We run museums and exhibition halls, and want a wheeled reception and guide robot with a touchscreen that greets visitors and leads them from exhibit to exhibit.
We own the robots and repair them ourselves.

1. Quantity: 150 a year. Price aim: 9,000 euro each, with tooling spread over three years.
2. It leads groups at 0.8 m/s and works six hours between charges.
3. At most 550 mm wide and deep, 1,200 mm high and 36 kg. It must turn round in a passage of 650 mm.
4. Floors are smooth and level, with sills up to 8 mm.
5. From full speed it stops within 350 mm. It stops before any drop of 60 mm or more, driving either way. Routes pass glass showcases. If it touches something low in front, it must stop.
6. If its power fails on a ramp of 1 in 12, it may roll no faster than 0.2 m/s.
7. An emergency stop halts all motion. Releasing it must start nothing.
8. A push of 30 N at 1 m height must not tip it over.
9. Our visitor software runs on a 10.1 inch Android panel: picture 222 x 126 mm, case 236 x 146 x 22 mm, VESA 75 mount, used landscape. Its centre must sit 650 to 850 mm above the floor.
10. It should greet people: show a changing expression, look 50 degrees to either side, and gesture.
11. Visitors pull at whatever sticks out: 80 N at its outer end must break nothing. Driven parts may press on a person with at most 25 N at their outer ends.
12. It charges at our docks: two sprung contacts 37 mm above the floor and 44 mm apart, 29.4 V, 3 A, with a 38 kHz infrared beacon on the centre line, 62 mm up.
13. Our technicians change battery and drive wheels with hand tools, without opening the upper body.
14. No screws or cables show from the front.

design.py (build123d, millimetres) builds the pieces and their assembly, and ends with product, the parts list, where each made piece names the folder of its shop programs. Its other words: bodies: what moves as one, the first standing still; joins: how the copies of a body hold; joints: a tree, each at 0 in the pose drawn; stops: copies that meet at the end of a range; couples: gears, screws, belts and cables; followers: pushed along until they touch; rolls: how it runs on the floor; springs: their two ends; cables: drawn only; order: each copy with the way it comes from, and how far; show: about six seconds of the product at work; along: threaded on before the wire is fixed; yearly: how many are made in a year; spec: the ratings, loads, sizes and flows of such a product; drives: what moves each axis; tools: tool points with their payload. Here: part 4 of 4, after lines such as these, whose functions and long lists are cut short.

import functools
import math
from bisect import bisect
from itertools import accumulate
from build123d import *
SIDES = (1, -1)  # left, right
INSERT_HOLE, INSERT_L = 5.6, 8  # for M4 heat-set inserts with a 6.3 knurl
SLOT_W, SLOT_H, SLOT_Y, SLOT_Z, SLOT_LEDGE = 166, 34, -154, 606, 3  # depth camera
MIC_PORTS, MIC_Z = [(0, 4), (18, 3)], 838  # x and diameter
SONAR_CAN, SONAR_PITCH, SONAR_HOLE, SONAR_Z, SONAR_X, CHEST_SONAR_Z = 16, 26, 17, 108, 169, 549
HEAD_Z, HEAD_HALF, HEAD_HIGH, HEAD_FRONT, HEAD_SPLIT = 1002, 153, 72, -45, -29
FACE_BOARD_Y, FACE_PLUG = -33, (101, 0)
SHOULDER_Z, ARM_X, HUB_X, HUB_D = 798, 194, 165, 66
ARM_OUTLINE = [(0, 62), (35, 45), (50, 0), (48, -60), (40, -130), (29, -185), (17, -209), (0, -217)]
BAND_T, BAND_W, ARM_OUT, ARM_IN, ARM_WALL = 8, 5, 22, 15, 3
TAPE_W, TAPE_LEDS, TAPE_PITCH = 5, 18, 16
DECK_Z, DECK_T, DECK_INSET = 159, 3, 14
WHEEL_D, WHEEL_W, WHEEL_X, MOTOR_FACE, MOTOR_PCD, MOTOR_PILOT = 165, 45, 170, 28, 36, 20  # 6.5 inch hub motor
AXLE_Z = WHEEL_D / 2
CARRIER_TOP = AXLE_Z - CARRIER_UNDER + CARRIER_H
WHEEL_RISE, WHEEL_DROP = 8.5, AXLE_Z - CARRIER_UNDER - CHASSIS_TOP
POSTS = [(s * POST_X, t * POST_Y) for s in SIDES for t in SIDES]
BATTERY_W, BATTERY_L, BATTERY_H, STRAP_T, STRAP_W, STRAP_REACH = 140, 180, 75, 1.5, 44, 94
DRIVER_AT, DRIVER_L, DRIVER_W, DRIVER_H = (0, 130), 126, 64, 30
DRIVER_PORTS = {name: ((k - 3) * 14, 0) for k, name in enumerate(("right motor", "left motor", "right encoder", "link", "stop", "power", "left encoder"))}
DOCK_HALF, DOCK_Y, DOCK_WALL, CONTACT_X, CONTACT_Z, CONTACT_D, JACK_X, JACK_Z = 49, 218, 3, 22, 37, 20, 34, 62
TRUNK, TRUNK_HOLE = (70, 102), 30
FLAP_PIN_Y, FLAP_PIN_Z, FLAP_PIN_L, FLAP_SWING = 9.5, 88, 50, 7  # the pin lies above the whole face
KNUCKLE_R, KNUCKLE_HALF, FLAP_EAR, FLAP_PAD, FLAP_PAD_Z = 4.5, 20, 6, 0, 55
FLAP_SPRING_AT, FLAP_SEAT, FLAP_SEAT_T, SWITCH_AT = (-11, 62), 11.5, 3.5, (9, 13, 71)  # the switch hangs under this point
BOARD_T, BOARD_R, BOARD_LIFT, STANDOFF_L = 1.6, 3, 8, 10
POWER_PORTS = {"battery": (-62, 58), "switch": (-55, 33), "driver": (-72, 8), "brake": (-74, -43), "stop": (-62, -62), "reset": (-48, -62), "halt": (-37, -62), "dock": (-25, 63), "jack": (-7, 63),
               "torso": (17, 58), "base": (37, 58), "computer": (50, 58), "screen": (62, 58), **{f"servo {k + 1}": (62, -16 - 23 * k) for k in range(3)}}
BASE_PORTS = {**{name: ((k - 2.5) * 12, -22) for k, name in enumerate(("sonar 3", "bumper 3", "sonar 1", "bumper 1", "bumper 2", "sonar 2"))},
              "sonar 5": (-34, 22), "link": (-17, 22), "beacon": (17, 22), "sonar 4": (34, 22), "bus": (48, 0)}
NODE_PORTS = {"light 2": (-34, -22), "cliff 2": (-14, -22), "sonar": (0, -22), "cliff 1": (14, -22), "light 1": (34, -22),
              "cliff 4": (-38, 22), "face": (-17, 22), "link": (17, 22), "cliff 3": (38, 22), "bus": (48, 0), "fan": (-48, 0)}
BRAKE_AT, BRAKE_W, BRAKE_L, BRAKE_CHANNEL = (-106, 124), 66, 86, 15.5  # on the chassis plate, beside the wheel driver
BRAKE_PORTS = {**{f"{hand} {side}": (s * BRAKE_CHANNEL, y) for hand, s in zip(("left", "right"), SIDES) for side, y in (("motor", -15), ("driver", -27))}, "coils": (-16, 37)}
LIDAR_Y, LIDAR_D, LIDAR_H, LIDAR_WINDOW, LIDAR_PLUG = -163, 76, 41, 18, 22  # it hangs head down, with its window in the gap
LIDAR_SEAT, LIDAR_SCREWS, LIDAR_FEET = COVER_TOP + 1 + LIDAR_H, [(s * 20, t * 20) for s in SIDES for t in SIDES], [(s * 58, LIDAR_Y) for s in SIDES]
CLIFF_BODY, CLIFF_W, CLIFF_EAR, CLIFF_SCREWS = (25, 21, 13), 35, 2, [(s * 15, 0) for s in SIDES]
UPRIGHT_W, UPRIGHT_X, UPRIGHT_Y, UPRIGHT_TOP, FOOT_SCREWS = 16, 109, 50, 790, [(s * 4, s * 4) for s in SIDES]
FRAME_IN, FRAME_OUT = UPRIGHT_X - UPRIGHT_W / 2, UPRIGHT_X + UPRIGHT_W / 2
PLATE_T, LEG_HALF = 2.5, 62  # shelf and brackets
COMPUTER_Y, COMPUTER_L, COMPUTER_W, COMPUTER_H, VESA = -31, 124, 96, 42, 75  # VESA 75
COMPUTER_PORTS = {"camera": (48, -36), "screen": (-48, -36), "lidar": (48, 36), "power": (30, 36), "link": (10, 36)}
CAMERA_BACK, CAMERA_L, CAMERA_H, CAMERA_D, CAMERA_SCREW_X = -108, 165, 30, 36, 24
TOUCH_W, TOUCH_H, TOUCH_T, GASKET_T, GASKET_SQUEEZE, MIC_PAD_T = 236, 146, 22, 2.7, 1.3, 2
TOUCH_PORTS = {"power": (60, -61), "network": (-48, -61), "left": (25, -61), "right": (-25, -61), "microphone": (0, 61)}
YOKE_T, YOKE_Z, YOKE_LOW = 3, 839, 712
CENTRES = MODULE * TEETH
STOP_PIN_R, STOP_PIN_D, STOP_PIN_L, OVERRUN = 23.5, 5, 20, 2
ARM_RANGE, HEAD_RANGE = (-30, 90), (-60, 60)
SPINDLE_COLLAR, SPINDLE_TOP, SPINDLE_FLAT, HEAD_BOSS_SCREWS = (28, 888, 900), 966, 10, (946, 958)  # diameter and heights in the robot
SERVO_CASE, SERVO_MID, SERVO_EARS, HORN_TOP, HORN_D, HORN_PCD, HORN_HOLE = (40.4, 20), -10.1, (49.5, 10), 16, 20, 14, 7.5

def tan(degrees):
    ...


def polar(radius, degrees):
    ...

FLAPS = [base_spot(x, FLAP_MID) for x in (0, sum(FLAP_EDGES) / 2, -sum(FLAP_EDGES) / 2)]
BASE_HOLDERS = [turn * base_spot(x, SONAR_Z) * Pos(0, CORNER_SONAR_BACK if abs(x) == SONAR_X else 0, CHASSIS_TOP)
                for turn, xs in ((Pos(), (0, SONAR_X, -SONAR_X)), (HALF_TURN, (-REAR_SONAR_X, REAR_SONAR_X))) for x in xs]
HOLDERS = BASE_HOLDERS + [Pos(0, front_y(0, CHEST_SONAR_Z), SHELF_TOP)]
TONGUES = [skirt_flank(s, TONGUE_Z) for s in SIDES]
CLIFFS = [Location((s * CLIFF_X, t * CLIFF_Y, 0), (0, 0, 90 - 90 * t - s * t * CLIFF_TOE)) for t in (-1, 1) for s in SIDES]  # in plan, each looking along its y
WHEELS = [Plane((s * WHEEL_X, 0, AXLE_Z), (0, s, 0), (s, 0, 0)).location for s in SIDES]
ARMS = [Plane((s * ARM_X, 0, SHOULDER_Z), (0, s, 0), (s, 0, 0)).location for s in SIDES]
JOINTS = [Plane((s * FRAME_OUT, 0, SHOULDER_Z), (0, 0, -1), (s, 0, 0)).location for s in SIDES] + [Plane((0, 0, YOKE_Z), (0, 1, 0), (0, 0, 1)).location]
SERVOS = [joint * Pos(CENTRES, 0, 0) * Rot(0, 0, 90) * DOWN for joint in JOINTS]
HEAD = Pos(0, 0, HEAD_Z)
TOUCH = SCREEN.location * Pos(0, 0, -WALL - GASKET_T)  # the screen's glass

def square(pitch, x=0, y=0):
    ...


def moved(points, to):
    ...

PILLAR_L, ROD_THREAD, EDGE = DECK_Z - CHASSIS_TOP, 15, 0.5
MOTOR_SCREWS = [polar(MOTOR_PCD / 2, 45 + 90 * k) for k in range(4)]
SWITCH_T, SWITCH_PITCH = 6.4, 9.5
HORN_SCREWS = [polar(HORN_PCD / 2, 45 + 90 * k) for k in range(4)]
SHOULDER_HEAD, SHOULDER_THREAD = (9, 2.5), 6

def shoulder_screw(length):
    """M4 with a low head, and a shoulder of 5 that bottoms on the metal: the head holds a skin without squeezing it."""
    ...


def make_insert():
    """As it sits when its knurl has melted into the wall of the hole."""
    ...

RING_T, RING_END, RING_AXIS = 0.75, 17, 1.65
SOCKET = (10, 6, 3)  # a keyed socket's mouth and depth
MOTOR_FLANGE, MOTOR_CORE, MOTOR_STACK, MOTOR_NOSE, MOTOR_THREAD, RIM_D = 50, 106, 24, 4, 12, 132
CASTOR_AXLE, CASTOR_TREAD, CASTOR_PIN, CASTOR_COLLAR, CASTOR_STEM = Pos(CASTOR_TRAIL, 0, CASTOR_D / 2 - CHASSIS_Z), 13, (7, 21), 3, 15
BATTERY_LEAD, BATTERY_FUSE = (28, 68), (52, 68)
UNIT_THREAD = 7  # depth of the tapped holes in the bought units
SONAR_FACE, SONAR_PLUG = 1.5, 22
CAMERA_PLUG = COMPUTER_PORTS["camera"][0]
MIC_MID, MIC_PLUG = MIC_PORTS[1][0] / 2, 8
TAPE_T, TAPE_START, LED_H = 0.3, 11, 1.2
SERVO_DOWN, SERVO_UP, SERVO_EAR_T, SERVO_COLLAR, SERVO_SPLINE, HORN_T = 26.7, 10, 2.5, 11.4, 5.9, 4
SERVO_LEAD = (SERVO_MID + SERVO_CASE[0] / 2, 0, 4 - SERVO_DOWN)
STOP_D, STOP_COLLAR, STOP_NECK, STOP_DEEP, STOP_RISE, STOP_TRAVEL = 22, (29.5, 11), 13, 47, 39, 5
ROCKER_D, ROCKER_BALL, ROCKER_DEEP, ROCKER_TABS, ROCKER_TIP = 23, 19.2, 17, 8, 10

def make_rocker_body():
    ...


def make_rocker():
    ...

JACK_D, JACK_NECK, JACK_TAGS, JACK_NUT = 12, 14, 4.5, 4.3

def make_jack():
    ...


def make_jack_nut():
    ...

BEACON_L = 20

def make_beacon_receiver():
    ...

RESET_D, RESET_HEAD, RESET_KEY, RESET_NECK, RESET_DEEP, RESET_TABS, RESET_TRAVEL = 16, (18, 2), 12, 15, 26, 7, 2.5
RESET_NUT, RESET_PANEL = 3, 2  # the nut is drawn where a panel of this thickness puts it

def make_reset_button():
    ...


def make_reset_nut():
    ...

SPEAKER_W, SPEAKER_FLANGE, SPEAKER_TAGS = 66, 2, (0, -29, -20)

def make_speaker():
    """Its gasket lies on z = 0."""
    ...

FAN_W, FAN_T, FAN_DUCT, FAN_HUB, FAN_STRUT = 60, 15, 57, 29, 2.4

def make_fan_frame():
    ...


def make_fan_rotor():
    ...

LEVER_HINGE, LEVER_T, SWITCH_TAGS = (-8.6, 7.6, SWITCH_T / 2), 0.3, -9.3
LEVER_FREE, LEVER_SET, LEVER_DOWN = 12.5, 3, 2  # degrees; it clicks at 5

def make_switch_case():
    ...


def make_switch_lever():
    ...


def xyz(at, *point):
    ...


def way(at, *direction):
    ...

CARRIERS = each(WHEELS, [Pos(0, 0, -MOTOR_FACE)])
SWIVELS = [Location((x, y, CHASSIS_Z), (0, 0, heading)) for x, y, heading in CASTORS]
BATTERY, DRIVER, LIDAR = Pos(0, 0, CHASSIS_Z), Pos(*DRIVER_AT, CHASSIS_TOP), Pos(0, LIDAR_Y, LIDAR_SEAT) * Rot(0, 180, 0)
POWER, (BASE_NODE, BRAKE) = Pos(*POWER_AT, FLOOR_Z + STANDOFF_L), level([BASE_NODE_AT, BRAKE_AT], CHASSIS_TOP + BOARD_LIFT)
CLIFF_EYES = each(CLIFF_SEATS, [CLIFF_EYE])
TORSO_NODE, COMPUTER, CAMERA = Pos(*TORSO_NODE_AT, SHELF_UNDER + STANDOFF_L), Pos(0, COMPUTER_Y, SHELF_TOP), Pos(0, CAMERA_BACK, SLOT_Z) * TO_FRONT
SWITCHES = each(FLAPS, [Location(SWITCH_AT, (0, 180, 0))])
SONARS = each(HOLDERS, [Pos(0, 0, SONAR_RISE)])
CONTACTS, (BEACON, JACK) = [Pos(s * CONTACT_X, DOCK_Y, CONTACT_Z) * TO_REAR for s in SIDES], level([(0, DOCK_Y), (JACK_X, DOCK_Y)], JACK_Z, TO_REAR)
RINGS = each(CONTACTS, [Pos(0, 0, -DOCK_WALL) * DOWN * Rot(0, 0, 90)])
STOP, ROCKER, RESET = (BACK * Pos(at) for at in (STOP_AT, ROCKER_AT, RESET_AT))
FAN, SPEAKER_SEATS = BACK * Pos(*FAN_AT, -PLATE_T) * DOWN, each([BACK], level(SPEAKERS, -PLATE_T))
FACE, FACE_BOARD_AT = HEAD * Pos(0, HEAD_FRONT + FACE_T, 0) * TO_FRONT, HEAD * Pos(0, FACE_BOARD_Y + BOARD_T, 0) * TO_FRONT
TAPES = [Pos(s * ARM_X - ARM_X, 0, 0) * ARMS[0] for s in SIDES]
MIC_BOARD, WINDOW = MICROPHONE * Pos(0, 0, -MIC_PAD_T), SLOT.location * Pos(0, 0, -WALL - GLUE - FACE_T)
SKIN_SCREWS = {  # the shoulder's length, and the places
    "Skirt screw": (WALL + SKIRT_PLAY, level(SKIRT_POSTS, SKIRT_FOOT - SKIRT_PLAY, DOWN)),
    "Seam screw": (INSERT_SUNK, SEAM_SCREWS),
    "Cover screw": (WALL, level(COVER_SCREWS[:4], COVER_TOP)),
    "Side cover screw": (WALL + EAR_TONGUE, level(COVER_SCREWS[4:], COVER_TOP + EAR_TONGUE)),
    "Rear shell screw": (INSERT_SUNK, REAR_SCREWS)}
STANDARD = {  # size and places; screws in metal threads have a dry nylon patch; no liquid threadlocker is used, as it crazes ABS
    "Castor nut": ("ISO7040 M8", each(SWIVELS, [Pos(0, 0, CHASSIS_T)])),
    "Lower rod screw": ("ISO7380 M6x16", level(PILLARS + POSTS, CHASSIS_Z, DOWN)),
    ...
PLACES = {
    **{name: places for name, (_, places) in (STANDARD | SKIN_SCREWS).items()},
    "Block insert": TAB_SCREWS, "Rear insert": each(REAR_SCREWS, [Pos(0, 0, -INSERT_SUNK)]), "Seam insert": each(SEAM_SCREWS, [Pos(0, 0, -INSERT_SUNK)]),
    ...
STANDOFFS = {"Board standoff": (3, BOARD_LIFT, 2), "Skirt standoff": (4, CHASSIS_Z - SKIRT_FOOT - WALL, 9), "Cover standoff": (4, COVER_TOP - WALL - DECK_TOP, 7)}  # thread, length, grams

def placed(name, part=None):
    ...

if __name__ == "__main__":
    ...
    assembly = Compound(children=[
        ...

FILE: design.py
        *placed("Reset button", make_reset_button()),  # Reset button
        *placed("Reset nut", make_reset_nut()),  # Reset nut
        *placed("Rocker body", make_rocker_body()),  # Rocker body
        *placed("Rocker", make_rocker()),  # Rocker
        *placed("Jack", make_jack()),  # Jack
        *placed("Jack nut", make_jack_nut()),  # Jack nut
        *placed("Beacon receiver", make_beacon_receiver()),  # Beacon receiver
        *placed("Beacon nut", make_jack_nut()),  # Beacon nut
        *placed("Speaker", make_speaker()),  # Speaker
        *placed("Fan frame", make_fan_frame()),  # Fan frame
        *placed("Fan rotor", make_fan_rotor()),  # Fan rotor
        *placed("Switch case", make_switch_case()),  # Switch case
        *placed("Switch lever", make_switch_lever()),  # Switch lever
        *placed("Castor nut"),  # Castor nut
        *placed("Lower rod screw"),  # Lower rod screw
        *placed("Upper rod screw"),  # Upper rod screw
        *placed("Ballast screw"),  # Ballast screw
        *placed("Motor screw"),  # Motor screw
        *placed("Tray nut"),  # Tray nut
        *placed("Strap screw"),  # Strap screw
        *placed("Tray screw"),  # Tray screw
        *placed("Driver screw"),  # Driver screw
        *placed("Board screw"),  # Board screw
        *placed("Power board screw"),  # Power board screw
        *placed("Brake board screw"),  # Brake board screw
        *placed("Cliff screw"),  # Cliff screw
        *placed("Cliff holder screw"),  # Cliff holder screw
        *placed("Skirt screw", shoulder_screw(SKIN_SCREWS["Skirt screw"][0])),  # Skirt screw
        *placed("Seam screw", shoulder_screw(SKIN_SCREWS["Seam screw"][0])),  # Seam screw
        *placed("Flap pin"),  # Flap pin
        *placed("Pin screw"),  # Pin screw
        *placed("Trip screw"),  # Trip screw
        *placed("Flap stop screw"),  # Flap stop screw
        *placed("Switch screw"),  # Switch screw
        *placed("Bumper screw"),  # Bumper screw
        *placed("Dock screw"),  # Dock screw
        *placed("Contact nut"),  # Contact nut
        *placed("Sonar screw"),  # Sonar screw
        *placed("Holder screw"),  # Holder screw
        *placed("Deck nut M4"),  # Deck nut M4
        *placed("Deck nut M5"),  # Deck nut M5
        *placed("Lidar screw"),  # Lidar screw
        *placed("Lidar bracket screw"),  # Lidar bracket screw
        *placed("Floor nut"),  # Floor nut
        *placed("Floor standoff"),  # Floor standoff
        *placed("Riser nut"),  # Riser nut
        *placed("Riser screw"),  # Riser screw
        *placed("Cover screw", shoulder_screw(SKIN_SCREWS["Cover screw"][0])),  # Cover screw
        *placed("Side cover screw", shoulder_screw(SKIN_SCREWS["Side cover screw"][0])),  # Side cover screw
        *placed("Upright screw"),  # Upright screw
        *placed("Floor screw"),  # Floor screw
        *placed("Shelf screw"),  # Shelf screw
        *placed("Shelf leg nut"),  # Shelf leg nut
        *placed("Tab screw"),  # Tab screw
        *placed("Screen bracket screw"),  # Screen bracket screw
        *placed("Rear panel screw"),  # Rear panel screw
        *placed("Yoke screw"),  # Yoke screw
        *placed("Shelf nut"),  # Shelf nut
        *placed("Shelf standoff"),  # Shelf standoff
        *placed("Computer screw"),  # Computer screw
        *placed("Camera screw"),  # Camera screw
        *placed("Camera bracket screw"),  # Camera bracket screw
        *placed("Screen screw"),  # Screen screw
        *placed("Fan screw"),  # Fan screw
        *placed("Speaker screw"),  # Speaker screw
        *placed("Cap screw"),  # Cap screw
        *placed("Servo screw"),  # Servo screw
        *placed("Horn screw"),  # Horn screw
        *placed("Collar screw"),  # Collar screw
        *placed("Flange screw"),  # Flange screw
        *placed("Arm screw"),  # Arm screw
        *placed("Block insert", make_insert()),  # Block insert
        *placed("Rear insert", make_insert()),  # Rear insert
        *placed("Seam insert", make_insert()),  # Seam insert
        *placed("Front shell screw"),  # Front shell screw
        *placed("Rear shell screw", shoulder_screw(SKIN_SCREWS["Rear shell screw"][0])),  # Rear shell screw
        *placed("Neck screw"),  # Neck screw
        *placed("Mount screw"),  # Mount screw
        *placed("Face board screw"),  # Face board screw
        *placed("Head screw"),  # Head screw
    ])


# ---------------------------------------------------------------- product


def named(piece, share=0, shares=1):
    """The names of a piece's copies, or of one of several equal shares of them."""
    count = len(PLACES[piece]) // shares
    return [f"{piece}-{share * count + k + 1}" for k in range(count)]


def shared(pieces, share, shares):
    return [name for piece in pieces for name in named(piece, share, shares)]


def fit(piece, share=0, shares=1, come=(0, 0, 1), travel=40, along=None):
    """Steps that bring copies in, each from the same side of its own frame; along names what comes with it."""
    steps = {}
    for name in named(piece, share, shares):
        number = int(name.split("-")[-1])
        steps.setdefault((tuple(way(PLACES[piece][number - 1], *come)), along and number), []).extend([name, *(f"{other}-{number}" for other in along or ())])
    return [{"put": names, "from": list(direction), "travel": travel} for (direction, _), names in steps.items()]


def group(name, steps, come, travel):
    return [{"group": name, "steps": steps}, {"put": ["@" + name], "from": list(come), "travel": travel}]


def first(*names):
    return [{"put": list(names)}]


def tapped(d, points, z0, z1, male=False):
    return [{"male": male, "d": d, "pitch": {3: 0.5, 4: 0.7, 5: 0.8, 6: 1, 8: 1.25, 12: 1, 16: 1, 22: 1.5}[d], "from": [x, y, z0], "to": [x, y, z1]} for x, y in points]


def bought(name, material, finish, grams, **more):
    return {"bought": name, "material": material, "finish": finish, "grams": grams, **more}


UP, BELOW, AHEAD, BEHIND, AXIS = (0, 0, 1), (0, 0, -1), (0, -1, 0), (0, 1, 0), [(0, 0)]
HANDS, FLAP_NAMES, JOINT_NAMES = ("left", "right"), ("middle", "left", "right"), ("left shoulder", "right shoulder", "neck")
JOINT_KINDS, JOINT_BODIES = (("Shoulder", 0, 2), ("Shoulder", 1, 2), ("Neck", 0, 1)), ("left arm", "right arm", "head")
WHITE, STEEL, SHEET, BAR = "white paint", "mild steel S235", "aluminium 5052-H32", "aluminium 6061-T6"
MADE = [  # material, finish, pieces
    (STEEL, "black paint", ["Chassis plate", "Riser"]),
    (STEEL, "zinc steel", ["Battery tray", "Battery strap", "Lower tab", "Upper tab", "Flange ring", "Ballast block"]),
    (SHEET, "aluminium", ["Deck", "Torso floor", "Lidar bracket", "Shelf", "Camera bracket", "Screen bracket", "Yoke", "Shoulder cap", "Neck cap"]),
    (SHEET, "light grey paint", ["Rear panel"]),
    (BAR, "aluminium", ["Pillar", "Wheel carrier", "Shoulder housing", "Neck housing", "Shoulder spacer", "Neck spacer", "Neck spindle", "Shoulder gear", "Neck gear"]),
    ("aluminium 6063-T6", "aluminium", ["Upright"]),
    ("steel C45", "ground steel", ["Guide post"]),
    ("alloy steel 42CrMo4", "blackened steel", ["Shoulder shaft"]),
    ("spring steel", "steel", ["Wheel spring", "Flap spring"]),
    ("brass C360", "nickel", ["Dock contact"]),
    ("acetal (POM)", "white plastic", ["Servo gear"]),
    ("ABS", WHITE, ["Skirt", "Rear skirt", "Base cover", "Front shell", "Rear shell", "Arm inner", "Arm outer", "Head shell"]),
    ("ABS", "black plastic", ["Upper belly panel", "Lower belly panel", "Belly liner"]),
    ("PA12", WHITE, ["Side cover", "Middle flap", "Left flap", "Right flap", "Dock block", "Shoulder collar", "Neck sleeve", "Head mount", "Head bezel", "Screw cap"]),
    ("PA12", "dark grey plastic", ["Bumper bracket", "Sonar holder", "Cliff holder", "Skirt tongue", "Shell block", "Crown block"]),
    ("PA12", "black plastic", ["Dot mask"]),
    ("acrylic", "clear black", ["Camera window"]),
    ("acrylic", "clear", ["Face plate"]),
    ("acrylic", "clear light blue", ["Light band"]),
    ("resin", "#2a20ff plastic", ["Eye lens", "Mouth lens"]),
    ("foam", "black foam", ["Battery pad", "Camera baffle", "Screen gasket", "Microphone pad"]),
    ("FR4", "green plastic", ["Power board", "Base board", "Brake board", "Control board"]),
    ("FR4", "black plastic", ["Face board"])]
HUB_MOTOR = "brushless hub motor 6.5 inch, 24 V, 5 N m at 180 rpm, 5 A, with Hall sensors and 4096-count encoder"
CASTOR = "stem castor with twin 40 mm wheels, M8 x 15 stud, 25 kg"
SERVO = "serial-bus servo 40 x 20, steel gears, 7.4 V, 3.2 N m and 3.7 A at stall, absolute encoder, load and heat feedback, overload cut-out, with round aluminium horn"
RESET_BUTTON, BEACON_RECEIVER = "panel push button 16 mm, momentary, flush, 3 A", "infrared receiver for a dock's coded beams, 38 kHz, 5 V, M12 barrel with nut"
STOP_BUTTON, MAIN_SWITCH = "mushroom emergency stop button for a 22 mm hole, latching, 2 NC, 10 A", "snap-in main rocker switch for a 23 mm hole, 20 A"
CHARGE_JACK, COOLING_FAN = "charging socket 5.5 x 2.5 with M12 nut, 30 V 5 A", "axial fan 60 x 60 x 15, 12 V, 28 m3/h"
MICROSWITCH, TOUCH_PC = "lever microswitch 20 x 10 x 6.4, solder tags, 5 A", "Android touch panel 10.1 inch, open frame, VESA 75, 12 V 12 W, with amplifier"

pieces = {
    **{name: {"folder": name.lower().replace(" ", "_"), "material": material, "finish": finish} for material, finish, names in MADE for name in names},
    **{name: {"bought": size} for name, (size, _) in STANDARD.items()},
    **{f"{kind} {ring} ring": {"bought": f"BEARING {size}"} for kind, size in (("Shoulder", 6801), ("Neck", 6804)) for ring in ("inner", "outer")},
    **{name: bought(f"male-female hexagon standoff M{d} x {length} + {2 * d}, brass", "brass", "brass", grams, threads=tapped(d, AXIS, 0, -2 * d, True) + tapped(d, AXIS, length, length - 2 * d))
       for name, (d, length, grams) in STANDOFFS.items()},
    "Shoulder circlip": bought("shaft circlip DIN 471 12 x 1, groove 11.5 x 1.1", "spring steel", "blackened steel", 0.5, flexible=True),
    "Neck circlip": bought("shaft circlip DIN 471 20 x 1.2, groove 19 x 1.3", "spring steel", "blackened steel", 1.3, flexible=True),
    "Stop pin": bought(f"hardened dowel pin {STOP_PIN_D} m6 x {STOP_PIN_L}, steel, ISO 8734", "hardened steel, 60 HRC", "ground steel", 3.1),
    "Bush": bought("linear ball bush 10 x 19 x 55, long, 588 N", "bearing steel", "ground steel", 62),
    **{name: bought(f"low-head shoulder screw 5 x {length}, M4 x {SHOULDER_THREAD}, with nylon patch", "stainless steel 304", "stainless steel", 1.7 + 0.15 * length,
                    threads=tapped(4, AXIS, -length, -length - SHOULDER_THREAD, True)) for name, (length, _) in SKIN_SCREWS.items()},
    **dict.fromkeys(("Block insert", "Rear insert", "Seam insert"), bought(f"brass heat-set insert M4 x {INSERT_L}, knurl 6.3, for a {INSERT_HOLE} hole", "brass", "brass", 1, threads=tapped(4, AXIS, 0, -INSERT_L))),
    "Snap bushing": bought("nylon snap bushing for a 30 mm hole, panel to 3 mm", "pa6", "black plastic", 1.8),
    "Ring terminal": bought("uninsulated ring terminal for an M5 stud, 1.5 mm2", "copper, tinned", "tin", 0.6),
    "Hub motor stator": bought(HUB_MOTOR, "steel", "steel", 1100, threads=tapped(6, MOTOR_SCREWS, -MOTOR_FACE, MOTOR_THREAD - MOTOR_FACE)),
    "Hub motor rotor": bought(HUB_MOTOR, "aluminium", "dark grey paint", 750),
    "Tyre": bought(HUB_MOTOR, "rubber", "black rubber", 350),
    "Castor stem": bought(CASTOR, "zinc steel", "zinc steel", 14.7, threads=tapped(8, AXIS, 0, CASTOR_STEM, True)),
    "Castor hood": bought(CASTOR, "pa6", "black plastic", 17.2),
    "Castor wheels": bought(CASTOR, "pa6", "black plastic", 22),
    "Battery": bought("lithium battery pack 24 V 15 Ah, with protection board for 30 A, thermistor, 25 A blade fuse and keyed socket", "lithium cells in a plastic case", "blue plastic", 2900),
    "Wheel driver": bought("two-channel servo driver for hub motors, 24 V, 2 x 15 A, RS485, with stop input", "aluminium", "black anodised aluminium", 400),
    "Lidar": bought("2D lidar 76 x 41, 360 deg, 12 m, USB, 5 V 2 W", "pc", "black plastic", 190, threads=tapped(3, LIDAR_SCREWS, 0, UNIT_THREAD)),
    "Sonar": bought("ultrasonic range module, two 16 mm cans, 40 kHz, 5 V", "aluminium cans on FR4", "blackened steel", 9),
    "Cliff sensor": bought("infrared time-of-flight distance sensor 35 x 21 x 13, 2 deg beam, 0.2 to 8 m, 100 Hz, with switch output, 5 V 70 mA", "abs", "black plastic", 5),
    "Computer": bought("fanless navigation computer 124 x 96 x 42, VESA 75, USB and RS485, 12 V 15 W", "aluminium", "black anodised aluminium", 650, threads=tapped(4, square(VESA), 0, UNIT_THREAD)),
    "Depth camera": bought("structured-light depth camera 165 x 30 x 36, USB, 5 V 2 W", "abs", "black plastic", 260, threads=tapped(4, [(s * CAMERA_SCREW_X, 0) for s in SIDES], 0, UNIT_THREAD)),
    "Touch panel": bought(TOUCH_PC, "steel", "black paint", 720, threads=tapped(4, square(VESA), -TOUCH_T, UNIT_THREAD - TOUCH_T)),
    "Touch glass": bought(TOUCH_PC, "glass", "#d2503c plastic", 140),
    "Microphone board": bought("two-microphone array board 40 x 13, USB, 5 V", "FR4", "black plastic", 3),
    "LED tape": bought(f"self-adhesive LED tape 5 mm, 12 V 1.5 W, cool white, {TAPE_LEDS} LEDs", "polyimide", "#bcd8ff plastic", 2, flexible=True),
    "Servo case": bought(SERVO, "pa6, glass-filled", "black plastic", 63.8),
    "Servo output": bought(SERVO, "aluminium", "aluminium", 4, threads=tapped(3, HORN_SCREWS, HORN_TOP, HORN_TOP - HORN_T)),
    "Stop body": bought(STOP_BUTTON, "pa6", "black plastic", 14, threads=tapped(STOP_D, AXIS, -EDGE, -STOP_NECK, True)),
    "Stop head": bought(STOP_BUTTON, "pa6", "red plastic", 14),
    "Stop nut": bought(STOP_BUTTON, "pa6", "grey plastic", 4, threads=tapped(STOP_D, AXIS, 0, 6)),
    "Stop contacts": bought(STOP_BUTTON, "pa6", "grey plastic", 28),
    "Reset body": bought(RESET_BUTTON, "stainless steel 304", "stainless steel", 13.7, threads=tapped(RESET_D, AXIS, 0, -RESET_NECK, True)),
    "Reset button": bought(RESET_BUTTON, "stainless steel 304", "stainless steel", 2.3),
    "Reset nut": bought(RESET_BUTTON, "nickel brass", "nickel", 2.4, threads=tapped(RESET_D, AXIS, -RESET_PANEL, -RESET_PANEL - RESET_NUT)),
    "Rocker body": bought(MAIN_SWITCH, "pa6", "black plastic", 6),
    "Rocker": bought(MAIN_SWITCH, "pc", "black plastic", 2.5),
    "Jack": bought(CHARGE_JACK, "pa6, glass-filled", "black plastic", 2.6, threads=tapped(JACK_D, AXIS, 0, -JACK_NECK, True)),
    "Jack nut": bought(CHARGE_JACK, "brass, nickel-plated", "nickel", 2, threads=tapped(JACK_D, AXIS, 0, JACK_NUT)),
    "Beacon receiver": bought(BEACON_RECEIVER, "pc", "black plastic", 3, threads=tapped(JACK_D, AXIS, 0, -JACK_NECK, True)),
    "Beacon nut": bought(BEACON_RECEIVER, "brass, nickel-plated", "nickel", 2, threads=tapped(JACK_D, AXIS, 0, JACK_NUT)),
    "Speaker": bought("loudspeaker with square 66 mm flange and gasket, 4 ohm, 5 W", "zinc steel", "blackened steel", 137),
    "Fan frame": bought(COOLING_FAN, "pbt, glass-filled", "black plastic", 24.4),
    "Fan rotor": bought(COOLING_FAN, "pbt, glass-filled", "dark grey plastic", 16.8),
    "Switch case": bought(MICROSWITCH, "pbt", "black plastic", 1.6),
    "Switch lever": bought(MICROSWITCH, "stainless steel 301", "stainless steel", 0.15)}

bodies, joints, stops, springs, couples, drives, followers = {"frame": ["Chassis plate-1"]}, [], [], [], [], [], []


def joint(name, kind, on, body, copies, at, axis, point=(0, 0, 0), **more):
    bodies[body] = copies
    joints.append({"name": name, "type": kind, "on": on, "moves": body, "at": xyz(at, *point), "axis": way(at, *axis), **more})


for k, hand in enumerate(HANDS):
    lift, carrier, seat = f"{hand} suspension", f"{hand} carrier", Pos(WHEELS[k].position)
    joint(lift, "slide", "frame", carrier, shared(("Wheel carrier", "Bush", "Hub motor stator", "Motor screw"), k, 2), seat, UP, range=[-WHEEL_DROP, WHEEL_RISE])
    joint(f"{hand} wheel", "hinge", carrier, f"{hand} tyre", shared(("Hub motor rotor", "Tyre"), k, 2), seat, (1, 0, 0))
    stops += [{"joint": lift, "at": -WHEEL_DROP, "between": [f"Wheel carrier-{k + 1}", "Chassis plate-1"]},
              {"joint": lift, "at": WHEEL_RISE, "between": [f"Wheel carrier-{k + 1}", named("Guide post", k, 2)[0]]}]
    springs += [{"copy": name, "from": [carrier, [x, y, CARRIER_TOP]], "to": ["frame", [x, y, DECK_Z]]} for name, (x, y) in zip(named("Wheel spring", k, 2), POSTS[2 * k:])]
    drives.append({"joint": f"{hand} wheel", "by": shared(("Hub motor stator", "Hub motor rotor"), k, 2), "rated": 5, "peak": 5, "speed": 1080, "brake": False})

for k, swivel in enumerate(SWIVELS):
    joint(f"castor swivel {k + 1}", "hinge", "frame", f"castor {k + 1}", named("Castor hood", k, 4), swivel, UP)
    joint(f"castor axle {k + 1}", "hinge", f"castor {k + 1}", f"castor wheels {k + 1}", named("Castor wheels", k, 4), swivel * CASTOR_AXLE, BEHIND)

for k, (name, at) in enumerate(zip(FLAP_NAMES, FLAPS)):
    bumper, piece, bracket, (x, z) = f"{name} bumper", f"{name.capitalize()} flap-1", f"Bumper bracket-{k + 1}", FLAP_SPRING_AT
    joint(bumper, "hinge", "frame", f"{name} flap", [piece, *shared(("Flap pin", "Pin screw", "Flap stop screw", "Trip screw"), k, 3)], at, (1, 0, 0), (0, FLAP_PIN_Y, FLAP_PIN_Z), range=[0, FLAP_SWING])
    joint(f"{name} switch", "hinge", "frame", f"{name} lever", [f"Switch lever-{k + 1}"], SWITCHES[k], BELOW, LEVER_HINGE, range=[LEVER_SET - LEVER_FREE, LEVER_SET - LEVER_DOWN])
    stops += [{"joint": bumper, "at": 0, "between": [f"Flap stop screw-{k + 1}", bracket]}, {"joint": bumper, "at": FLAP_SWING, "between": [piece, "Chassis plate-1"]}]
    springs.append({"copy": f"Flap spring-{k + 1}", "from": [f"{name} flap", xyz(at, x, FLAP_PAD, z)], "to": ["frame", xyz(at, x, FLAP_SEAT, z)]})
    followers.append({"joint": f"{name} switch", "between": [f"Switch lever-{k + 1}", f"Trip screw-{k + 1}"], "toward": -1})

ARM_PIECES = ("Shoulder shaft", "Arm inner", "Arm outer", "Light band", "LED tape", "Flange ring", "Flange screw", "Arm screw")
HEAD_PIECES = ("Neck spindle", "Neck sleeve", "Head mount", "Mount screw", "Head shell", "Head bezel", "Face plate", "Dot mask", "Eye lens", "Mouth lens", "Face board", "Neck screw", "Face board screw", "Head screw")
for k, (name, body, (kind, *share)) in enumerate(zip(JOINT_NAMES, JOINT_BODIES, JOINT_KINDS)):
    axis, turning = (0, 0, -1 if k == 0 else 1), [f"{kind} {part}" for part in ("gear", "inner ring", "circlip")]
    joint(name, "hinge", "frame", body, shared((*turning, *(HEAD_PIECES if kind == "Neck" else ARM_PIECES)), *share) + [f"Stop pin-{k + 1}"], JOINTS[k], axis,
          range=list(HEAD_RANGE if kind == "Neck" else ARM_RANGE))
    joint(f"{name} servo", "hinge", "frame", f"{name} pinion", shared(("Servo output", "Servo gear", "Horn screw"), k, 3), JOINTS[k], axis, (CENTRES, 0, 0))
    couples.append({"follows": f"{name} servo", "drive": name, "ratio": -1, "between": [f"Servo gear-{k + 1}", *named(f"{kind} gear", *share)]})
    drives.append({"joint": name, "by": shared(("Servo case", "Servo output"), k, 3), "rated": 1.5, "peak": 3, "speed": 90 if kind == "Neck" else 60, "brake": False})

joint("stop button", "slide", "frame", "stop head", ["Stop head-1"], STOP, BELOW, range=[0, STOP_TRAVEL], holds_by=["Stop body-1", "Stop head-1"])
joint("reset button", "slide", "frame", "reset key", ["Reset button-1"], RESET, BELOW, range=[0, RESET_TRAVEL])
joint("main switch", "hinge", "frame", "rocker", ["Rocker-1"], ROCKER, (-1, 0, 0), range=[0, 2 * ROCKER_TIP], holds_by=["Rocker body-1", "Rocker-1"])
joint("fan", "hinge", "frame", "fan rotor", ["Fan rotor-1"], FAN, UP)


def joined(how, piece, *bases):
    """Each copy of the piece to its share of the bases' copies."""
    hosts = [name for base in bases for name in named(base)]
    return [[name, hosts[k * len(hosts) // len(named(piece))], how] for k, name in enumerate(named(piece))]


joins = [pair for how, rows in {
    "press": [("Tray nut", "Battery tray"), ("Deck nut M4", "Deck"), ("Deck nut M5", "Deck"), ("Riser nut", "Riser"), ("Floor nut", "Torso floor"), ("Floor standoff", "Torso floor"), ("Shelf nut", "Shelf"),
              ("Shelf leg nut", "Shelf"), ("Shelf standoff", "Shelf"), ("Stop pin", "Shoulder gear", "Neck gear"), ("Block insert", "Shell block"), ("Rear insert", "Shell block", "Crown block"),
              ("Seam insert", "Skirt tongue")],
    "glue": [("Bush", "Wheel carrier"), ("Skirt tongue", "Skirt"), ("Battery pad", "Battery strap"), ("Touch glass", "Touch panel"), ("Screen gasket", "Touch panel"), ("Camera baffle", "Camera window"),
             ("LED tape", "Arm inner"), ("Shell block", "Front shell"), ("Crown block", "Front shell"), ("Belly liner", "Front shell"),
             ("Camera window", "Front shell"), ("Microphone pad", "Front shell"), ("Microphone board", "Microphone pad"), ("Lower belly panel", "Belly liner"),
             ("Upper belly panel", "Belly liner"), ("Dot mask", "Head bezel"), ("Face plate", "Dot mask"), ("Eye lens", "Dot mask"), ("Mouth lens", "Dot mask"),
             ("Screw cap", "Seam screw", "Rear shell screw")],
    "snap": [("Rocker body", "Rear panel"), ("Snap bushing", "Deck", "Torso floor", "Shelf")]}.items() for row in rows for pair in joined(how, *row)]


def wheel_steps(k):
    return group(f"{HANDS[k]} wheel", first(f"Wheel carrier-{k + 1}") + fit("Bush", k, 2, BELOW, 65) + fit("Hub motor stator", k, 2, along=("Hub motor rotor", "Tyre")) + fit("Motor screw", k, 2)
                 + fit("Wheel spring", k, 2) + fit("Guide post", k, 2, travel=120), UP, 160)


def bumper_steps(k):
    name = FLAP_NAMES[k]
    steps = first(f"Bumper bracket-{k + 1}") + fit("Switch case", k, 3, along=("Switch lever",)) + fit("Switch screw", k, 3)
    steps += group(f"{name} flap", first(f"{name.capitalize()} flap-1") + fit("Flap spring", k, 3), BELOW, 80)
    steps += fit("Flap pin", k, 3, travel=FLAP_PIN_L + 10) + fit("Pin screw", k, 3) + fit("Flap stop screw", k, 3) + fit("Trip screw", k, 3)
    return group(f"{name} bumper", steps, way(FLAPS[k], *AHEAD), 70) + fit("Bumper screw", k, 3)


def sonar_steps(k):
    count = len(HOLDERS)
    return group(f"sonar {k + 1}", first(f"Sonar holder-{k + 1}") + fit("Sonar", k, count, AHEAD) + fit("Sonar screw", k, count), UP, 100) + fit("Holder screw", k, count)


def cliff_steps(k):
    count = len(CLIFFS)
    return group(f"cliff sensor {k + 1}", first(f"Cliff holder-{k + 1}") + fit("Cliff sensor", k, count) + fit("Cliff screw", k, count), UP, 40) + fit("Cliff holder screw", k, count)


def joint_steps(k):
    kind, *share = JOINT_KINDS[k]
    part, out, inward = lambda name: named(f"{kind} {name}", *share), way(JOINTS[k], *UP), way(JOINTS[k], *BELOW)
    far, near = ({"put": list(rings), "from": inward, "travel": 60} for rings in zip(part("outer ring"), part("inner ring")))
    steps = group(f"{JOINT_NAMES[k]} housing", first(*part("housing")) + [far] + fit(f"{kind} spacer", *share, BELOW, 60) + [near], out, 20)
    steps += fit(f"{kind} cap", *share, BELOW) + fit("Cap screw", k, 3) + fit("Servo case", k, 3, along=("Servo output",)) + fit("Servo screw", k, 3)
    if kind == "Neck":
        steps += fit("Neck spindle", travel=80)
    else:
        steps += fit("Shoulder collar", k, 2) + fit("Collar screw", k, 2, travel=12)
        steps += group(JOINT_BODIES[k], first(f"Arm inner-{k + 1}") + fit("Shoulder shaft", k, 2, BELOW) + fit("Flange ring", k, 2) + fit("Flange screw", k, 2) + [{"put": [f"LED tape-{k + 1}"], "from": out, "travel": 20}]
                       + fit("Light band", k, 2) + fit("Arm outer", k, 2) + fit("Arm screw", k, 2), out, 90)
    steps += group(f"{JOINT_NAMES[k]} gear", first(*part("gear")) + fit("Stop pin", k, 3), inward, 30)
    return steps + fit(f"{kind} circlip", *share, travel=10) + fit("Servo gear", k, 3) + fit("Horn screw", k, 3)


def fitted(*pieces):
    return [step for piece in pieces for step in fit(piece)]


def brought(come, *pieces):
    return [{"put": named(piece), "from": list(come), "travel": 60} for piece in pieces]


order = [
    *first("Chassis plate-1"), *fitted("Skirt standoff"),
    *({"put": shared(("Castor stem", "Castor hood", "Castor wheels"), k, 4), "from": list(BELOW), "travel": 30} for k in range(4)), *fitted("Castor nut", "Pillar"),
    *wheel_steps(0), *wheel_steps(1), *fitted("Lower rod screw", "Ballast block", "Ballast screw", "Wheel driver", "Driver screw"),
    *fitted("Board standoff", "Base board", "Brake board", "Brake board screw"), *fit("Board screw", 0, 2),
    *group("dock", first("Dock block-1") + fitted("Dock contact", "Ring terminal", "Contact nut", "Jack", "Jack nut", "Beacon receiver", "Beacon nut"), BEHIND, 60), *fitted("Dock screw"),
    *(step for k in range(len(BASE_HOLDERS)) for step in sonar_steps(k)), *(step for k in range(3) for step in bumper_steps(k)),
    *group("deck", first("Deck-1") + fitted("Deck nut M4", "Deck nut M5", "Cover standoff") + fit("Snap bushing", 0, 3), UP, 40), *fitted("Upper rod screw"),
    *group("riser", first("Riser-1") + fitted("Riser nut"), UP, 60), *fitted("Riser screw"), *fit("Base cover", travel=90), *fitted("Cover screw", "Side cover", "Side cover screw"),
    *group("uprights", first("Torso floor-1") + fitted("Floor nut") + brought(BELOW, "Floor standoff") + fit("Snap bushing", 1, 3) + fitted("Upright", "Upright screw"), UP, 60),
    *fitted("Floor screw", "Power board", "Power board screw"), *group("lidar", first("Lidar bracket-1") + fitted("Lidar", "Lidar screw"), UP, 60), *fitted("Lidar bracket screw"),
    *(step for k in range(len(CLIFFS)) for step in cliff_steps(k)),
    *group("shelf", first("Shelf-1") + fitted("Shelf nut", "Shelf leg nut") + fit("Snap bushing", 2, 3) + brought(BELOW, "Shelf standoff") + fitted("Computer", "Computer screw", "Control board") + fit("Board screw", 1, 2)
           + sonar_steps(len(BASE_HOLDERS)) + fitted("Camera bracket", "Camera bracket screw", "Depth camera", "Camera screw"), UP, 340), *fitted("Shelf screw"),
    *fit("Lower tab", come=(1, 0, 0)), *fit("Upper tab", come=(1, 0, 0)), *fitted("Tab screw"),
    *group("yoke", first("Yoke-1") + [step for k in range(3) for step in joint_steps(k)], UP, 250), *fitted("Yoke screw"),

    *group("screen", first("Screen bracket-1") + fit("Touch panel", along=("Touch glass",)) + fitted("Screen screw", "Screen gasket"), AHEAD, 80), *fitted("Screen bracket screw"),
    *group("rear panel", first("Rear panel-1") + fit("Stop body", along=("Stop head",)) + fitted("Stop nut") + fit("Stop contacts", come=BELOW) + fit("Rocker body", along=("Rocker",))
           + fit("Reset body", along=("Reset button",)) + fit("Reset nut", come=BELOW) + fit("Fan frame", along=("Fan rotor",)) + fitted("Fan screw") + fit("Speaker", come=BELOW) + fitted("Speaker screw"), BEHIND, 100), *fitted("Rear panel screw"),
    *group("front shell", first("Front shell-1") + [step for k in range(4) for step in group(f"block {k + 1}", first(f"Shell block-{k + 1}") + fit("Block insert", k, 4) + fit("Rear insert", k, 6), BEHIND, 60)]
           + [step for k in range(2) for step in group(f"crown block {k + 1}", first(f"Crown block-{k + 1}") + fit("Rear insert", k + 4, 6), BELOW, 40)]
           + brought(BEHIND, "Belly liner") + brought(AHEAD, "Lower belly panel", "Upper belly panel")
           + brought(BEHIND, "Camera window", "Camera baffle", "Microphone pad", "Microphone board"), AHEAD, 260),
    *fitted("Front shell screw"), *fit("Rear shell", come=AHEAD, travel=240), *fitted("Rear shell screw"),
    *fit("Neck sleeve", travel=80), *group("head", first("Head shell-1") + [{"put": ["Head mount-1"], "path": [[0, 0, 22], [0, -80, 0]]}] + fitted("Mount screw"), UP, 60), *fitted("Neck screw"),
    *group("face", first("Head bezel-1") + group("face plate", first("Dot mask-1") + brought(BEHIND, "Eye lens", "Mouth lens") + brought(AHEAD, "Face plate"), AHEAD, 20)
           + brought(BEHIND, "Face board") + fitted("Face board screw"), AHEAD, 40),
    *fitted("Head screw"),
    *group("battery", first("Battery tray-1") + fitted("Tray nut", "Battery") + group("strap", first("Battery strap-1") + brought(BELOW, "Battery pad"), UP, 100) + fitted("Strap screw"), BELOW, 120),
    *fitted("Tray screw"),
    *group("skirt", first("Skirt-1") + [step for k in range(2) for step in group(f"tongue {k + 1}", first(f"Skirt tongue-{k + 1}") + fit("Seam insert", k, 2), way(TONGUES[k], *BELOW), 30)], AHEAD, 280),
    *fit("Rear skirt", come=BEHIND, travel=250), *fitted("Skirt screw", "Seam screw"), *fit("Screw cap", travel=12)]


def cable(d, *route, finish="black rubber"):
    """A cable along straight runs with round corners; a name among the corners is the body that carries what follows."""
    corners, body = [], "frame"
    for entry in route:
        if isinstance(entry, str):
            body = entry
        else:
            corners.append((body, Vector(*entry)))
    runs = [(b - a).normalized() for (_, a), (_, b) in zip(corners, corners[1:])]
    points = [(*corners[0], runs[0])]
    for (body, corner), before, after in zip(corners[1:], runs, runs[1:]):
        reach = 3.3 * d * tan(before.get_angle(after) / 2)
        points += [(body, corner - before * reach, before), (body, corner + after * reach, after)] if reach > 0.1 else [(body, corner, after)]
    points.append((*corners[-1], runs[-1]))
    return {"d": d, "finish": finish, "through": [[body, [round(v, 2) for v in point], [round(v, 3) for v in run]] for body, point, run in points]}


def rising(at, place, height, z, offset=0):
    """From a socket that looks up, to a level."""
    x, y, foot = xyz(at, place[0] + offset, place[1], height)
    return [(x, y, foot), (x, y, z)]


def power(port, z, offset=0):
    return rising(POWER, POWER_PORTS[port], BOARD_T, z, offset)


def brake(port, z):
    return rising(BRAKE, BRAKE_PORTS[port], BOARD_T, z)


def base(port, z):
    return rising(BASE_NODE, BASE_PORTS[port], BOARD_T, z)


def node(port, z):
    return rising(TORSO_NODE, NODE_PORTS[port], BOARD_T, z)


def computer(port, z):
    return rising(COMPUTER, COMPUTER_PORTS[port], COMPUTER_H - SOCKET[2], z)


def driver(port, z, offset=0):
    return rising(DRIVER, DRIVER_PORTS[port], DRIVER_H - SOCKET[2], z, offset)


def cliff(k, z):
    """From a cliff sensor up along its upright, to a level over the shelf."""
    x, y = (math.copysign(size, sign) for size, sign in zip((UPRIGHT_X, LEG_HALF + 3), CLIFFS[k].position))
    return [xyz(CLIFF_EYES[k], 0, 0, depth - CLIFF_BODY[2]) for depth in (SOCKET[2], -25)] + [(x, y, 300), (x, y, z), (0.8 * x, y, z)]


def screen(port, run):
    return [xyz(TOUCH, *TOUCH_PORTS[port], depth) for depth in (SOCKET[2] - TOUCH_T, -TOUCH_T - run)]


def trunk(degrees, start, top, radius=9):
    """Up through the bushings of deck and floor, or that of the shelf, at its own place round their axis."""
    x, y = moved([polar(radius, degrees)], TRUNK)[0]
    return [(x, y, start), (x, y, top)]


def back(route):
    return route[::-1]


def to_torso(port, degrees, top, offset=0, radius=9):
    """From the power board up through the shelf."""
    return power(port, 340, offset) + trunk(degrees, 450, top, radius)


# Rails, from the battery (24 V; its own 25 A fuse guards its leads of 4 mm2) through the power board's 20 A fuse and the main switch (leads of 2.5 mm2):
#   24 V 10 A, through the wheel relay and leads of 2.5 mm2: wheel driver, set to 5 A for each hub motor. The phases (3 x 0.75 mm2) pass the brake board; Hall sensors and encoder have a lead of their own
#   24 V 0.5 A, through the wheel relay and a fuse: the coils of the brake board's two relays
#   7.4 V 5 A, three times, through the wheel relay and the latch relay in series: a converter, a 5 A fuse and a 10 A socket for each servo, which answers with angle, load and heat on the one data line
#   12 V 5 A, with a fuse for each of computer (2.5 A), touch panel (2 A), control board (1.5 A) and base board (0.5 A);
#     the control board has a resettable fuse for each LED tape, the fan and the face board
#   5 V, made on the control board (1 A: chest sonar, four cliff sensors) and on the base board (0.5 A: five sonars, fired in turn; three bumper switches, beacon receiver)
#   5 V from USB: lidar and depth camera on the computer, microphone board on the touch panel, whose amplifier drives both speakers
#   29.4 V 3 A, charging: dock contacts and jack, each through a diode and one 5 A fuse on the power board, past the main switch
# One contact of the stop button feeds the coils of both relays on the power board: the latch relay cuts the servos at once, and the wheel relay lets go a second later. The other makes the wheel driver brake meanwhile.
# Releasing the button starts nothing: only the reset button latches the relay again, and not while a charger feeds the jack. The latch closes on a dead line, which 10 ohm then charge before the wheel relay closes.
# The control board reads the latch, the dock, the jack and the battery's voltage. A wheel driver that still answers after a stop tells of a welded relay.
# The servos start from the angle that they report, limited to the joint's speed, and go slack when they are held or pushed.
# The wheel driver is set to 0.8 m/s and to ramps of 1.25 m/s2, also for its stop input. With 50 ms for sensor and bus the robot stops in 300; a cliff sensor sees a drop of 50 or more 440 before a castor reaches it.
# The motors have no holding brake. When the driver loses its supply, for whatever cause, the brake board puts their windings on resistors: the robot stops in about 230, and creeps at 0.18 m/s on a ramp of 1 in 12.
# RS485 joins computer, control board, base board and wheel driver. No two sockets of a board are alike unless they have the same voltage on the same pins.
# Ground meets the frame at one screw of the power board, where every lead between base and torso unplugs. The lights' plugs (JST ZH, 4.5 x 3.4) pass the shoulders' bores.
POLES = list(zip(SIDES, ("red rubber", "black rubber")))
cables = [
    *(cable(4.4, *rising(BATTERY, BATTERY_LEAD, BATTERY_H - SOCKET[2], 151, 2.4 * s), (BATTERY_LEAD[0] - 22, BATTERY_LEAD[1] + 4 + 4 * s, 151), (-60 - 3 * s, 72 + 4 * s, 145), (-60 - 3 * s, 32 - 3 * s, 142), (62 + 3 * s, 32 - 3 * s, 138),
            *trunk(262 + 16 * s, 138, 262), *back(power("battery", 262, 3.6 * s)), finish=colour) for s, colour in POLES),  # the loop lets the battery down
    *(cable(3.6, *driver("power", 130 + 2.5 * s, -2.4 * s), *trunk(160 - 13 * s, 130 + 2.5 * s, 277 - 2.5 * s), *back(rising(POWER, moved([POWER_PORTS["driver"]], (0, -3.6 * s))[0], BOARD_T, 277 - 2.5 * s)), finish=colour) for s, colour in POLES),
    cable(3, *driver("stop", 142), *trunk(205, 142, 288), *back(power("halt", 288)), finish="yellow rubber"),
    cable(3, *brake("coils", 146), *trunk(120, 146, 296), *back(power("brake", 296))),
    *(cable(5, f"{hand} carrier", xyz(CARRIERS[k], 3 * s, 0, -MOTOR_NOSE), (s * 98, 3, AXLE_Z), "frame", (s * 98, 3, 120), *([(98, 109, 120)] if s > 0 else []), *back(brake(f"{hand} motor", 120)))
      for k, (hand, s) in enumerate(zip(HANDS, SIDES))),
    cable(5, *driver("left motor", 98), *back(brake("left driver", 98))),
    cable(5, *driver("right motor", 98), (*BRAKE_AT, 98), *back(brake("right driver", 98))),
    *(cable(4, f"{hand} carrier", xyz(CARRIERS[k], -3 * s, 0, -MOTOR_NOSE), (s * 98, -3, AXLE_Z), "frame", (s * 98, -3, 127), (s * 104, DRIVER_AT[1], 127), *back(driver(f"{hand} encoder", 127)))
      for k, (hand, s) in enumerate(zip(HANDS, SIDES))),
    cable(3.5, *driver("link", 114), (-80, 104, 114), (-80, -100, 114), *back(base("link", 114))),
    cable(4, *base("bus", 114), (80, -128, 114), (80, 60, 114), *trunk(330, 124, 250), *back(power("base", 250))),
    *(cable(3, xyz(SONARS[k], 0, SONAR_PLUG - SOCKET[2], 0), *([xyz(SONARS[k], 0, 56, 0)] if k else []), *back(base(f"sonar {k + 1}", SONAR_Z))) for k in range(3)),
    *(cable(3, xyz(SONARS[k], 0, SONAR_PLUG - SOCKET[2], 0), xyz(SONARS[k], 0, 56, 0), (s * 87, -106, SONAR_Z), *back(base(f"sonar {k + 1}", SONAR_Z))) for k, s in zip((3, 4), SIDES)),
    *(cable(2, xyz(SWITCHES[k], -8, SWITCH_TAGS + 2, SWITCH_T / 2 + 1.6), *(xyz(FLAPS[k], SWITCH_AT[0] + 8, y, z) for y, z in ((SWITCH_AT[1] + SWITCH_TAGS + 2, 59), (45, 59), (45, 90))),
            *back(base(f"bumper {k + 1}", 90))) for k in range(3)),
    cable(2.5, xyz(BEACON, 0, 0, SOCKET[2] - BEACON_L), xyz(BEACON, 0, 0, -30), (0, DOCK_Y - 30, 100), (78, 140, 100), (78, -100, 100), *back(base("beacon", 100))),
    *(cable(2.5, xyz(ring, RING_END, 0, RING_AXIS), xyz(ring, 98, 0, RING_AXIS), *trunk(90 - 12 * s, CONTACT_Z + 98, 244), *back(power("dock", 244, -2.75 * s)), finish=f"{colour} rubber")
      for ring, s, colour in zip(RINGS, SIDES, ("red", "black"))),
    cable(3.5, xyz(JACK, 0, 2, -JACK_NECK - JACK_TAGS), xyz(JACK, 0, 2, -32), (JACK_X, DOCK_Y - 32, 132), *trunk(30, 132, 238), *back(power("jack", 238))),
    cable(4, *rising(LIDAR, (0, LIDAR_PLUG), SOCKET[2], 300), *trunk(300, 450, 566), *back(computer("lidar", 566))),
    *(cable(3.6, *to_torso("switch", 172 + 13 * s, 520, 5 * s), (62 + 2.5 * s, 62, 560), xyz(ROCKER, -2.5 * s, 3.5 * s, -56), xyz(ROCKER, 0, 3.5 * s, -44), xyz(ROCKER, 0, 3.5 * s, -ROCKER_DEEP - ROCKER_TABS), finish="red rubber") for s in SIDES),
    *(cable(2.5, *cliff(k, z), *back(node(f"cliff {k + 1}", z))) for k, z in enumerate((544, 544, 526, 526))),
    *(cable(2, *to_torso("stop", 226 + 14 * s + 7 * t, 510, 2.5 * s + 1.25 * t), (5 + 5 * s + 1.25 * t, 50, 590), xyz(STOP, 5 * s, 14 * t, -STOP_DEEP - 18 - 4 * t), xyz(STOP, 5 * s, 14 * t, 2 - STOP_DEEP),
            finish="yellow rubber") for s in SIDES for t in SIDES),
    *(cable(1.5, *to_torso("reset", 132 + 6 * s, 516, s), (-10 + s, 56, 580), (-62 + s, 56, 680), xyz(RESET, -4 * s, 0, -52), xyz(RESET, -4 * s, 0, -RESET_DEEP - RESET_TABS), finish="yellow rubber") for s in SIDES),
    cable(6, *to_torso("torso", 0, 550, radius=0), *back(node("bus", 550))),
    cable(4, *to_torso("computer", 335, 578), *back(computer("power", 578))),
    cable(4, *to_torso("screen", 10, 530), (82, 20, 600), *back(screen("power", 30))),
    cable(3.5, *computer("link", 556), *back(node("link", 556))),
    cable(4, xyz(CAMERA, CAMERA_PLUG, 0, SOCKET[2]), *back(computer("camera", SLOT_Z))),
    cable(4, *computer("screen", 640), *back(screen("network", 38))),
    cable(3, xyz(SONARS[-1], 0, SONAR_PLUG - SOCKET[2], 0), *back(node("sonar", CHEST_SONAR_Z))),
    *(cable(3, *screen(port, 30), xyz(seat, 0, -32, -62), xyz(seat, 0, -48, SPEAKER_TAGS[2]), xyz(seat, *SPEAKER_TAGS)) for port, seat in zip(("right", "left"), SPEAKER_SEATS)),
    cable(3, xyz(MIC_BOARD, MIC_MID, 0, SOCKET[2] - MIC_PLUG), (MIC_MID, -74, MIC_Z - 6), *back(screen("microphone", 16))),
    *(cable(1.5, xyz(FAN, 20 + s, -23, FAN_T), xyz(FAN, 20 + s, -23, 50), *back(rising(TORSO_NODE, moved([NODE_PORTS["fan"]], (0, -s))[0], BOARD_T, 600)), finish=f"{colour} rubber")
      for s, colour in zip(SIDES, ("red", "black"))),
    *(cable(3.5, *to_torso(f"servo {k + 1}", 42 + 30 * k, 534), (s * 40 + 20, 60, 580), (s * 80, s * 26, 680), xyz(SERVOS[k] * Pos(16, 45), *SERVO_LEAD), xyz(SERVOS[k] * Pos(16, 0), *SERVO_LEAD),
            xyz(SERVOS[k], *SERVO_LEAD), finish="orange rubber") for k, s in enumerate(SIDES)),
    cable(3.5, *to_torso("servo 3", 102, 526), (-30, 30, 620), (-30, 30, 740), (-58, 80, 800), (-58, 80, 848), (-58, 60, 862), xyz(SERVOS[2], *SERVO_LEAD), finish="orange rubber"),
    *(cable(2.5, *node(f"light {k + 1}", 720), (s * 60, 0, SHOULDER_Z), (s * FRAME_IN, 0, SHOULDER_Z), JOINT_BODIES[k], (s * HUB_X, 0, SHOULDER_Z), xyz(TAPES[k], 0, 0, -4 * s),
            xyz(TAPES[k], 6, 30, 0), xyz(TAPES[k], 4, 55, 0), xyz(TAPES[k], -TAPE_START, 54, 0), finish="white rubber") for k, s in enumerate(SIDES)),
    cable(4.5, *node("face", 560), (-12, 20, 640), (0, 0, 740), (0, 0, YOKE_Z), "head", (0, 0, SPINDLE_TOP), (0, 0, HEAD_Z), xyz(HEAD, FACE_PLUG[0], 0, FACE_PLUG[1]), xyz(FACE_BOARD_AT, *FACE_PLUG, 0))]

product = {
    "name": "Reception and guide robot",
    "yearly": 150,
    "pieces": pieces, "bodies": bodies, "joins": joins, "joints": joints, "stops": stops, "springs": springs, "couples": couples, "followers": followers, "drives": drives, "cables": cables, "order": order,
    "tools": [{"on": f"Arm outer-{k + 1}", "at": xyz(arm, *ARM_OUTLINE[-1], BAND_T / 2), "payload_kg": 0} for k, arm in enumerate(ARMS)],  # the arms only point and wave
    "rolls": {"along": list(AHEAD), "wheels": [[f"{hand} wheel", f"Tyre-{k + 1}"] for k, hand in enumerate(HANDS)] + [[f"castor axle {k}", f"Castor wheels-{k}"] for k in (3, 4)]},
    "show": [{"move": {"roll": 400}, "seconds": 1.5}, {"light": True, "seconds": 0.5}, {"move": {"neck": 45, "left shoulder": 80}, "seconds": 1.4},
             {"move": {"neck": -45, "left shoulder": 0, "right shoulder": 80}, "seconds": 1.6}, {"move": {"neck": 0, "right shoulder": 0, "roll": 0}, "seconds": 1.5}],
    "spec": {"size": [483, None, HEAD_Z + HEAD_HIGH], "grams": 35000, "volts": 24, "watts": 50, "run_hours": 6}}
